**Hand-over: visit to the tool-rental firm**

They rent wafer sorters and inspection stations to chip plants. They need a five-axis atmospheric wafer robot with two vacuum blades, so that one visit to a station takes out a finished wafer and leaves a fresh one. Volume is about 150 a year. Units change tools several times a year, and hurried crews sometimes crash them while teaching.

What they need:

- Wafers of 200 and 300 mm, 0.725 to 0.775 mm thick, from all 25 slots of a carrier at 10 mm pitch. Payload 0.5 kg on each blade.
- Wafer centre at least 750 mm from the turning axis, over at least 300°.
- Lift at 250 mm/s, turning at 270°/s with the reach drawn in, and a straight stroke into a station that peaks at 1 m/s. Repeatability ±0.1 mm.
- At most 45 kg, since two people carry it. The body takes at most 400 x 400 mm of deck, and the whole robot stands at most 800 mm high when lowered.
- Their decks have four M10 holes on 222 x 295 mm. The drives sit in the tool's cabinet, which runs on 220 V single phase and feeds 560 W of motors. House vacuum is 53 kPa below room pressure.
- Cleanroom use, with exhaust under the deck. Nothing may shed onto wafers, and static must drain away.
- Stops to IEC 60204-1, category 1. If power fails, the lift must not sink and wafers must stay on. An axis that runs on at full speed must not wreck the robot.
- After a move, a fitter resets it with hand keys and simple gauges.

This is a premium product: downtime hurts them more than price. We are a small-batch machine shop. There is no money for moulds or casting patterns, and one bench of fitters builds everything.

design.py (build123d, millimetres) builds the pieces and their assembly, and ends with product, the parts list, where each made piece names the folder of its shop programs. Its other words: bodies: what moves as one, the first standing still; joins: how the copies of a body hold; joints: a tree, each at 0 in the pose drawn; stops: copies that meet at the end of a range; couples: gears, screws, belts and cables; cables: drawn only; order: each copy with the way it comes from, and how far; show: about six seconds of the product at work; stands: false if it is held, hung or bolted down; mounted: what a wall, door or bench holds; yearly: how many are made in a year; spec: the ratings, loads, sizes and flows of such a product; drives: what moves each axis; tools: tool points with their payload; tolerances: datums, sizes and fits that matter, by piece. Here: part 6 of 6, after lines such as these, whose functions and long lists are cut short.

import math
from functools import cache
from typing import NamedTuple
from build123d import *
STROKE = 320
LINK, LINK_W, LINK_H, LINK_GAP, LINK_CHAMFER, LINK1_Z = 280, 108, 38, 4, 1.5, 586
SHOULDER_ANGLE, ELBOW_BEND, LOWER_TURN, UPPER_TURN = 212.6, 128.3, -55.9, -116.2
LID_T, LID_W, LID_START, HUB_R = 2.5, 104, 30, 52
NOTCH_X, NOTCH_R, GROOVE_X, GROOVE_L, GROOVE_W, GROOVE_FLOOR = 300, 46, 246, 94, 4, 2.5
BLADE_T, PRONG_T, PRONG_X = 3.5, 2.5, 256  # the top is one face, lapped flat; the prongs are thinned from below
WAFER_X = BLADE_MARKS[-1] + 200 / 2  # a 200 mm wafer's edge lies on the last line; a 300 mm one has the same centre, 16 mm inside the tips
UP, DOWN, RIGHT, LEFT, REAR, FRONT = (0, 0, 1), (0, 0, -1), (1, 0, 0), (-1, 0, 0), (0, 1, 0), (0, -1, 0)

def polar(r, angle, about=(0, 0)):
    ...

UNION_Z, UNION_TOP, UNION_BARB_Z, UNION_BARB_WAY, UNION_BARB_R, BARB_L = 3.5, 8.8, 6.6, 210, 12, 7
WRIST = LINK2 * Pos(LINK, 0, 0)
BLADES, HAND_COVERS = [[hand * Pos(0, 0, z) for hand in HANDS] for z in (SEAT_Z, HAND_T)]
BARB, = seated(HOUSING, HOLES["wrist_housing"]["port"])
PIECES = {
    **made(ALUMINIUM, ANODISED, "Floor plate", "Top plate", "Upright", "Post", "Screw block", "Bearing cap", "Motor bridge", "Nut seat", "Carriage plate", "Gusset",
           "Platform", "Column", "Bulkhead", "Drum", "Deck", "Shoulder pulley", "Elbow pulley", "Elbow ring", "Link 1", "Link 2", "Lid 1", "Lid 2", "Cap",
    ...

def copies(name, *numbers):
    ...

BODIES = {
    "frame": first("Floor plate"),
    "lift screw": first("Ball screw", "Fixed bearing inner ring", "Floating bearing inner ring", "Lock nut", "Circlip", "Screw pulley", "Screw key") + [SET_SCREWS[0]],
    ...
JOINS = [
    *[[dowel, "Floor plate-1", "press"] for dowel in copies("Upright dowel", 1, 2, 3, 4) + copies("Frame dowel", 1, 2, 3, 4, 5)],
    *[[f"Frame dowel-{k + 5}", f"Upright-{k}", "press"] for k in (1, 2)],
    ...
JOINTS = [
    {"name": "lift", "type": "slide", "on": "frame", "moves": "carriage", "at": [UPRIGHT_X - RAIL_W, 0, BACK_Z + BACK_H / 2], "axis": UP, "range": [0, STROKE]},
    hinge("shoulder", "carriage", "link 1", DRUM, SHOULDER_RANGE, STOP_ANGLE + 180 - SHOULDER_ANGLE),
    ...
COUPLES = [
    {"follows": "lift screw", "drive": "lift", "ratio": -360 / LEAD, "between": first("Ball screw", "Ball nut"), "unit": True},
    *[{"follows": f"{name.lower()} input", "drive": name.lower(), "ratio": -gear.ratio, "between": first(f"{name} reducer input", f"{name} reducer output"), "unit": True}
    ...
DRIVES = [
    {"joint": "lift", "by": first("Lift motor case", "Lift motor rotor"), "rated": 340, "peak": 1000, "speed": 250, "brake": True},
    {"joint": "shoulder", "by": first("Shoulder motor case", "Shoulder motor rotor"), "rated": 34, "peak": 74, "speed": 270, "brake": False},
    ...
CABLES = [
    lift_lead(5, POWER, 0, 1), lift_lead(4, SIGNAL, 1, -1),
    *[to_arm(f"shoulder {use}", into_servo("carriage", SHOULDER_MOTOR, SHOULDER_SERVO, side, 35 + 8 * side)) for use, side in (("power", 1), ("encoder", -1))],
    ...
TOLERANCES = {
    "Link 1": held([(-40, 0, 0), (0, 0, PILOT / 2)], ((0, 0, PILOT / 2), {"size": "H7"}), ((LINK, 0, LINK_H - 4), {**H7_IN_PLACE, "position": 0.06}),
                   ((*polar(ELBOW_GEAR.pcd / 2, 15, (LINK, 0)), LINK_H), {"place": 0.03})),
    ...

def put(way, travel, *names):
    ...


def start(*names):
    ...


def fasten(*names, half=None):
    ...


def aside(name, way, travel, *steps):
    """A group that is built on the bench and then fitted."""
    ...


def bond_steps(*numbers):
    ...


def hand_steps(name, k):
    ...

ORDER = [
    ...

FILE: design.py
    *fasten("Elbow hub screw"), put(UP, 40, "Cap-1", "Cap-2"), *fasten("Cap screw"), *bond_steps(3, 4),
    {"put": ["Lid 1-1"], "path": [[0, 0, -2 * LID_T], [round(v, 2) for v in (*polar(LINK + LINK_W, SHOULDER_ANGLE), 0)]]}, *fasten("Lid screw", half=0),
    *hand_steps("Lower", 1), *hand_steps("Upper", 2),
    *aside("connector panel", REAR, 50, start("Connector panel"), put(REAR, 30, "Power socket", "Encoder socket", "Signal socket", "Vacuum inlet"), *fasten("Socket screw"),
           put(FRONT, 20, "Inlet nut", "Serrated washer-2"), put(FRONT, 20, "Earth tag-2"), *fasten("Earth screw", half=1)),
    put(REAR, 50, "Rear cover"), put(REAR, 20, *copies("Serrated washer", *range(5, 11))), *fasten("Rear screw", "Panel screw"),
]




def reach(swing, bend, lift, blade, seconds):
    lower, upper = [-bend / 2 - (0 if blade == name else 90) for name in ("lower", "upper")]
    return {"move": {"lift": lift, "shoulder": round(swing + (ELBOW_BEND - bend) / 2, 2), "elbow": round(bend - ELBOW_BEND, 2),
                     "lower wrist": round(lower - LOWER_TURN, 2), "upper wrist": round(upper - UPPER_TURN, 2)}, "seconds": seconds}


SHOW = [reach(0, 140, 20, "lower", 0.5), reach(0, 40, 20, "lower", 0.8), reach(0, 40, 32, "lower", 0.3), reach(0, 140, 32, "lower", 0.8),
        reach(90, 140, 300, "upper", 1.2), reach(90, 40, 300, "upper", 0.8), reach(90, 40, 288, "upper", 0.3), reach(90, 140, 288, "upper", 0.8),
        {"move": {drive["joint"]: 0 for drive in DRIVES}, "seconds": 1.3}]

product = {
    "name": "Five-axis atmospheric wafer robot with two vacuum blades",
    "yearly": 150,
    "pieces": PIECES,
    "bodies": BODIES,
    "joins": JOINS,
    "joints": JOINTS,
    # The lift stands on its bottom buffers; the top ones are 1 mm past its range. The buffered stops of shoulder and elbow lie past their ranges too:
    # they catch an arm that runs on at top speed after a power cut or a trip, and aren't listed
    "stops": [{"joint": "lift", "at": 0, "between": ["Carriage plate-1", "Bottom buffer-1"]}, {"joint": "lift", "at": STROKE, "between": ["Carriage plate-1", "Buffer-1"]}],
    "couples": COUPLES,
    "drives": DRIVES,
    "tools": [{"on": f"Blade-{k}", "at": list((blade * Pos(WAFER_X, 0, BLADE_T)).position), "payload_kg": 0.5} for k, blade in enumerate(BLADES, 1)],
    # Supply: 220 V single phase, 2 kVA, to the controller, which holds the five servo drives and the two-channel stop circuit. A stop is of category 1 (IEC 60204-1):
    # the drives brake along the path, then their torque is taken off and the lift's brake closes. Without power, relays in the drives short the windings, which brakes
    # the hinges. The drives' limits slow each hinge before its stop. The valves are open without power; without vacuum a wafer still lies on its blade.
    # Motor rail 200 V, three phases from each drive, by the power socket (7.5 A a pin): lift 1.6 A (4.8 peak), with its brake's 24 V 0.3 A, in the 5 mm orange cable;
    #   shoulder 1.6 A (4.8) in the 4.4 mm one; elbow 1.1 A (3.3) in the 4 mm one.
    # Motor rail 48 V, from the two wrist drives, by the power socket: 1 A (3 peak) each, in the 3.2 mm orange cables.
    # Encoder rail 5 V, from each drive by the encoder socket, in one shielded green cable to each motor: 0.15 A for the absolute encoders of lift, shoulder and elbow, which count
    #   turns without power; 0.2 A for each wrist, whose motor has Hall sensors and an incremental encoder, and whose pulley has an absolute ring encoder.
    # Control rail 24 V, 0.4 A, from the controller by the signal socket and the 5 mm grey cable to the junction board, fused there at 1.1 A: fan 0.1 A, two valves 0.06 A each
    #   on MOSFET outputs, two vacuum switches 25 mA and three slot sensors 15 mA each on inputs with pull-ups, each by its own lead.
    # Earth: green and yellow leads from the power socket to screws of their own in floor plate and connector panel, each on a bare spot face and a serrated washer.
    #   Side and rear cover are bonded to the posts by serrated washers, the top cover by its bare countersinks; the frame's mating faces and all threads are left bare.
    #   A third lead runs from the socket through the chain to the platform, a fourth from there to link 1, and a fifth on to link 2, each end on such a screw of its own.
    #   Column, bulkhead and bridge are bonded to the platform, drum and deck to link 1, and the wrist housing to link 2 by bare mating faces; each orange cable has an earth
    #   core for its motor. A blade's charge drains by its bare root, the hand, the shafts, the wrist bearings' grease and the housing.
    # Vacuum, -53 kPa: inlet, manifold, then for each blade an orifice, a valve, a branch to its switch, a filter and a blue tube to the wrist, 4 mm and from link 1 on 3 mm.
    #   An open blade draws 2.5 L/min at most, and its switch reads -9 to -17 kPa; with a wafer it reads -50 or more, and it is set to -35.
    "cables": CABLES,
    "tolerances": TOLERANCES,
    "order": ORDER,
    "show": SHOW,
    "stands": False,
    "mounted": ["Floor plate-1"],
    "spec": {
        "grams": 37000,
        "volts": 220,  # the controller's supply; the robot itself takes its drives' outputs, 24 V and 5 V
        "watts": 560,  # the five motors together
        "flows": [  # from each blade's groove to its tube; the pressure is so far under the room's
            {"of": "air", "bar": 0.53, "in": list((blade * Pos(GROOVE_X, 0, 1.2)).position), "out": list(mouth.position), "bore": 1}
            for blade, mouth in zip(BLADES, (BARB * Pos(0, 0, BARB_L - 1), WRIST * Pos(0, 0, UNION_BARB_Z + 0.5)))],
    },
}
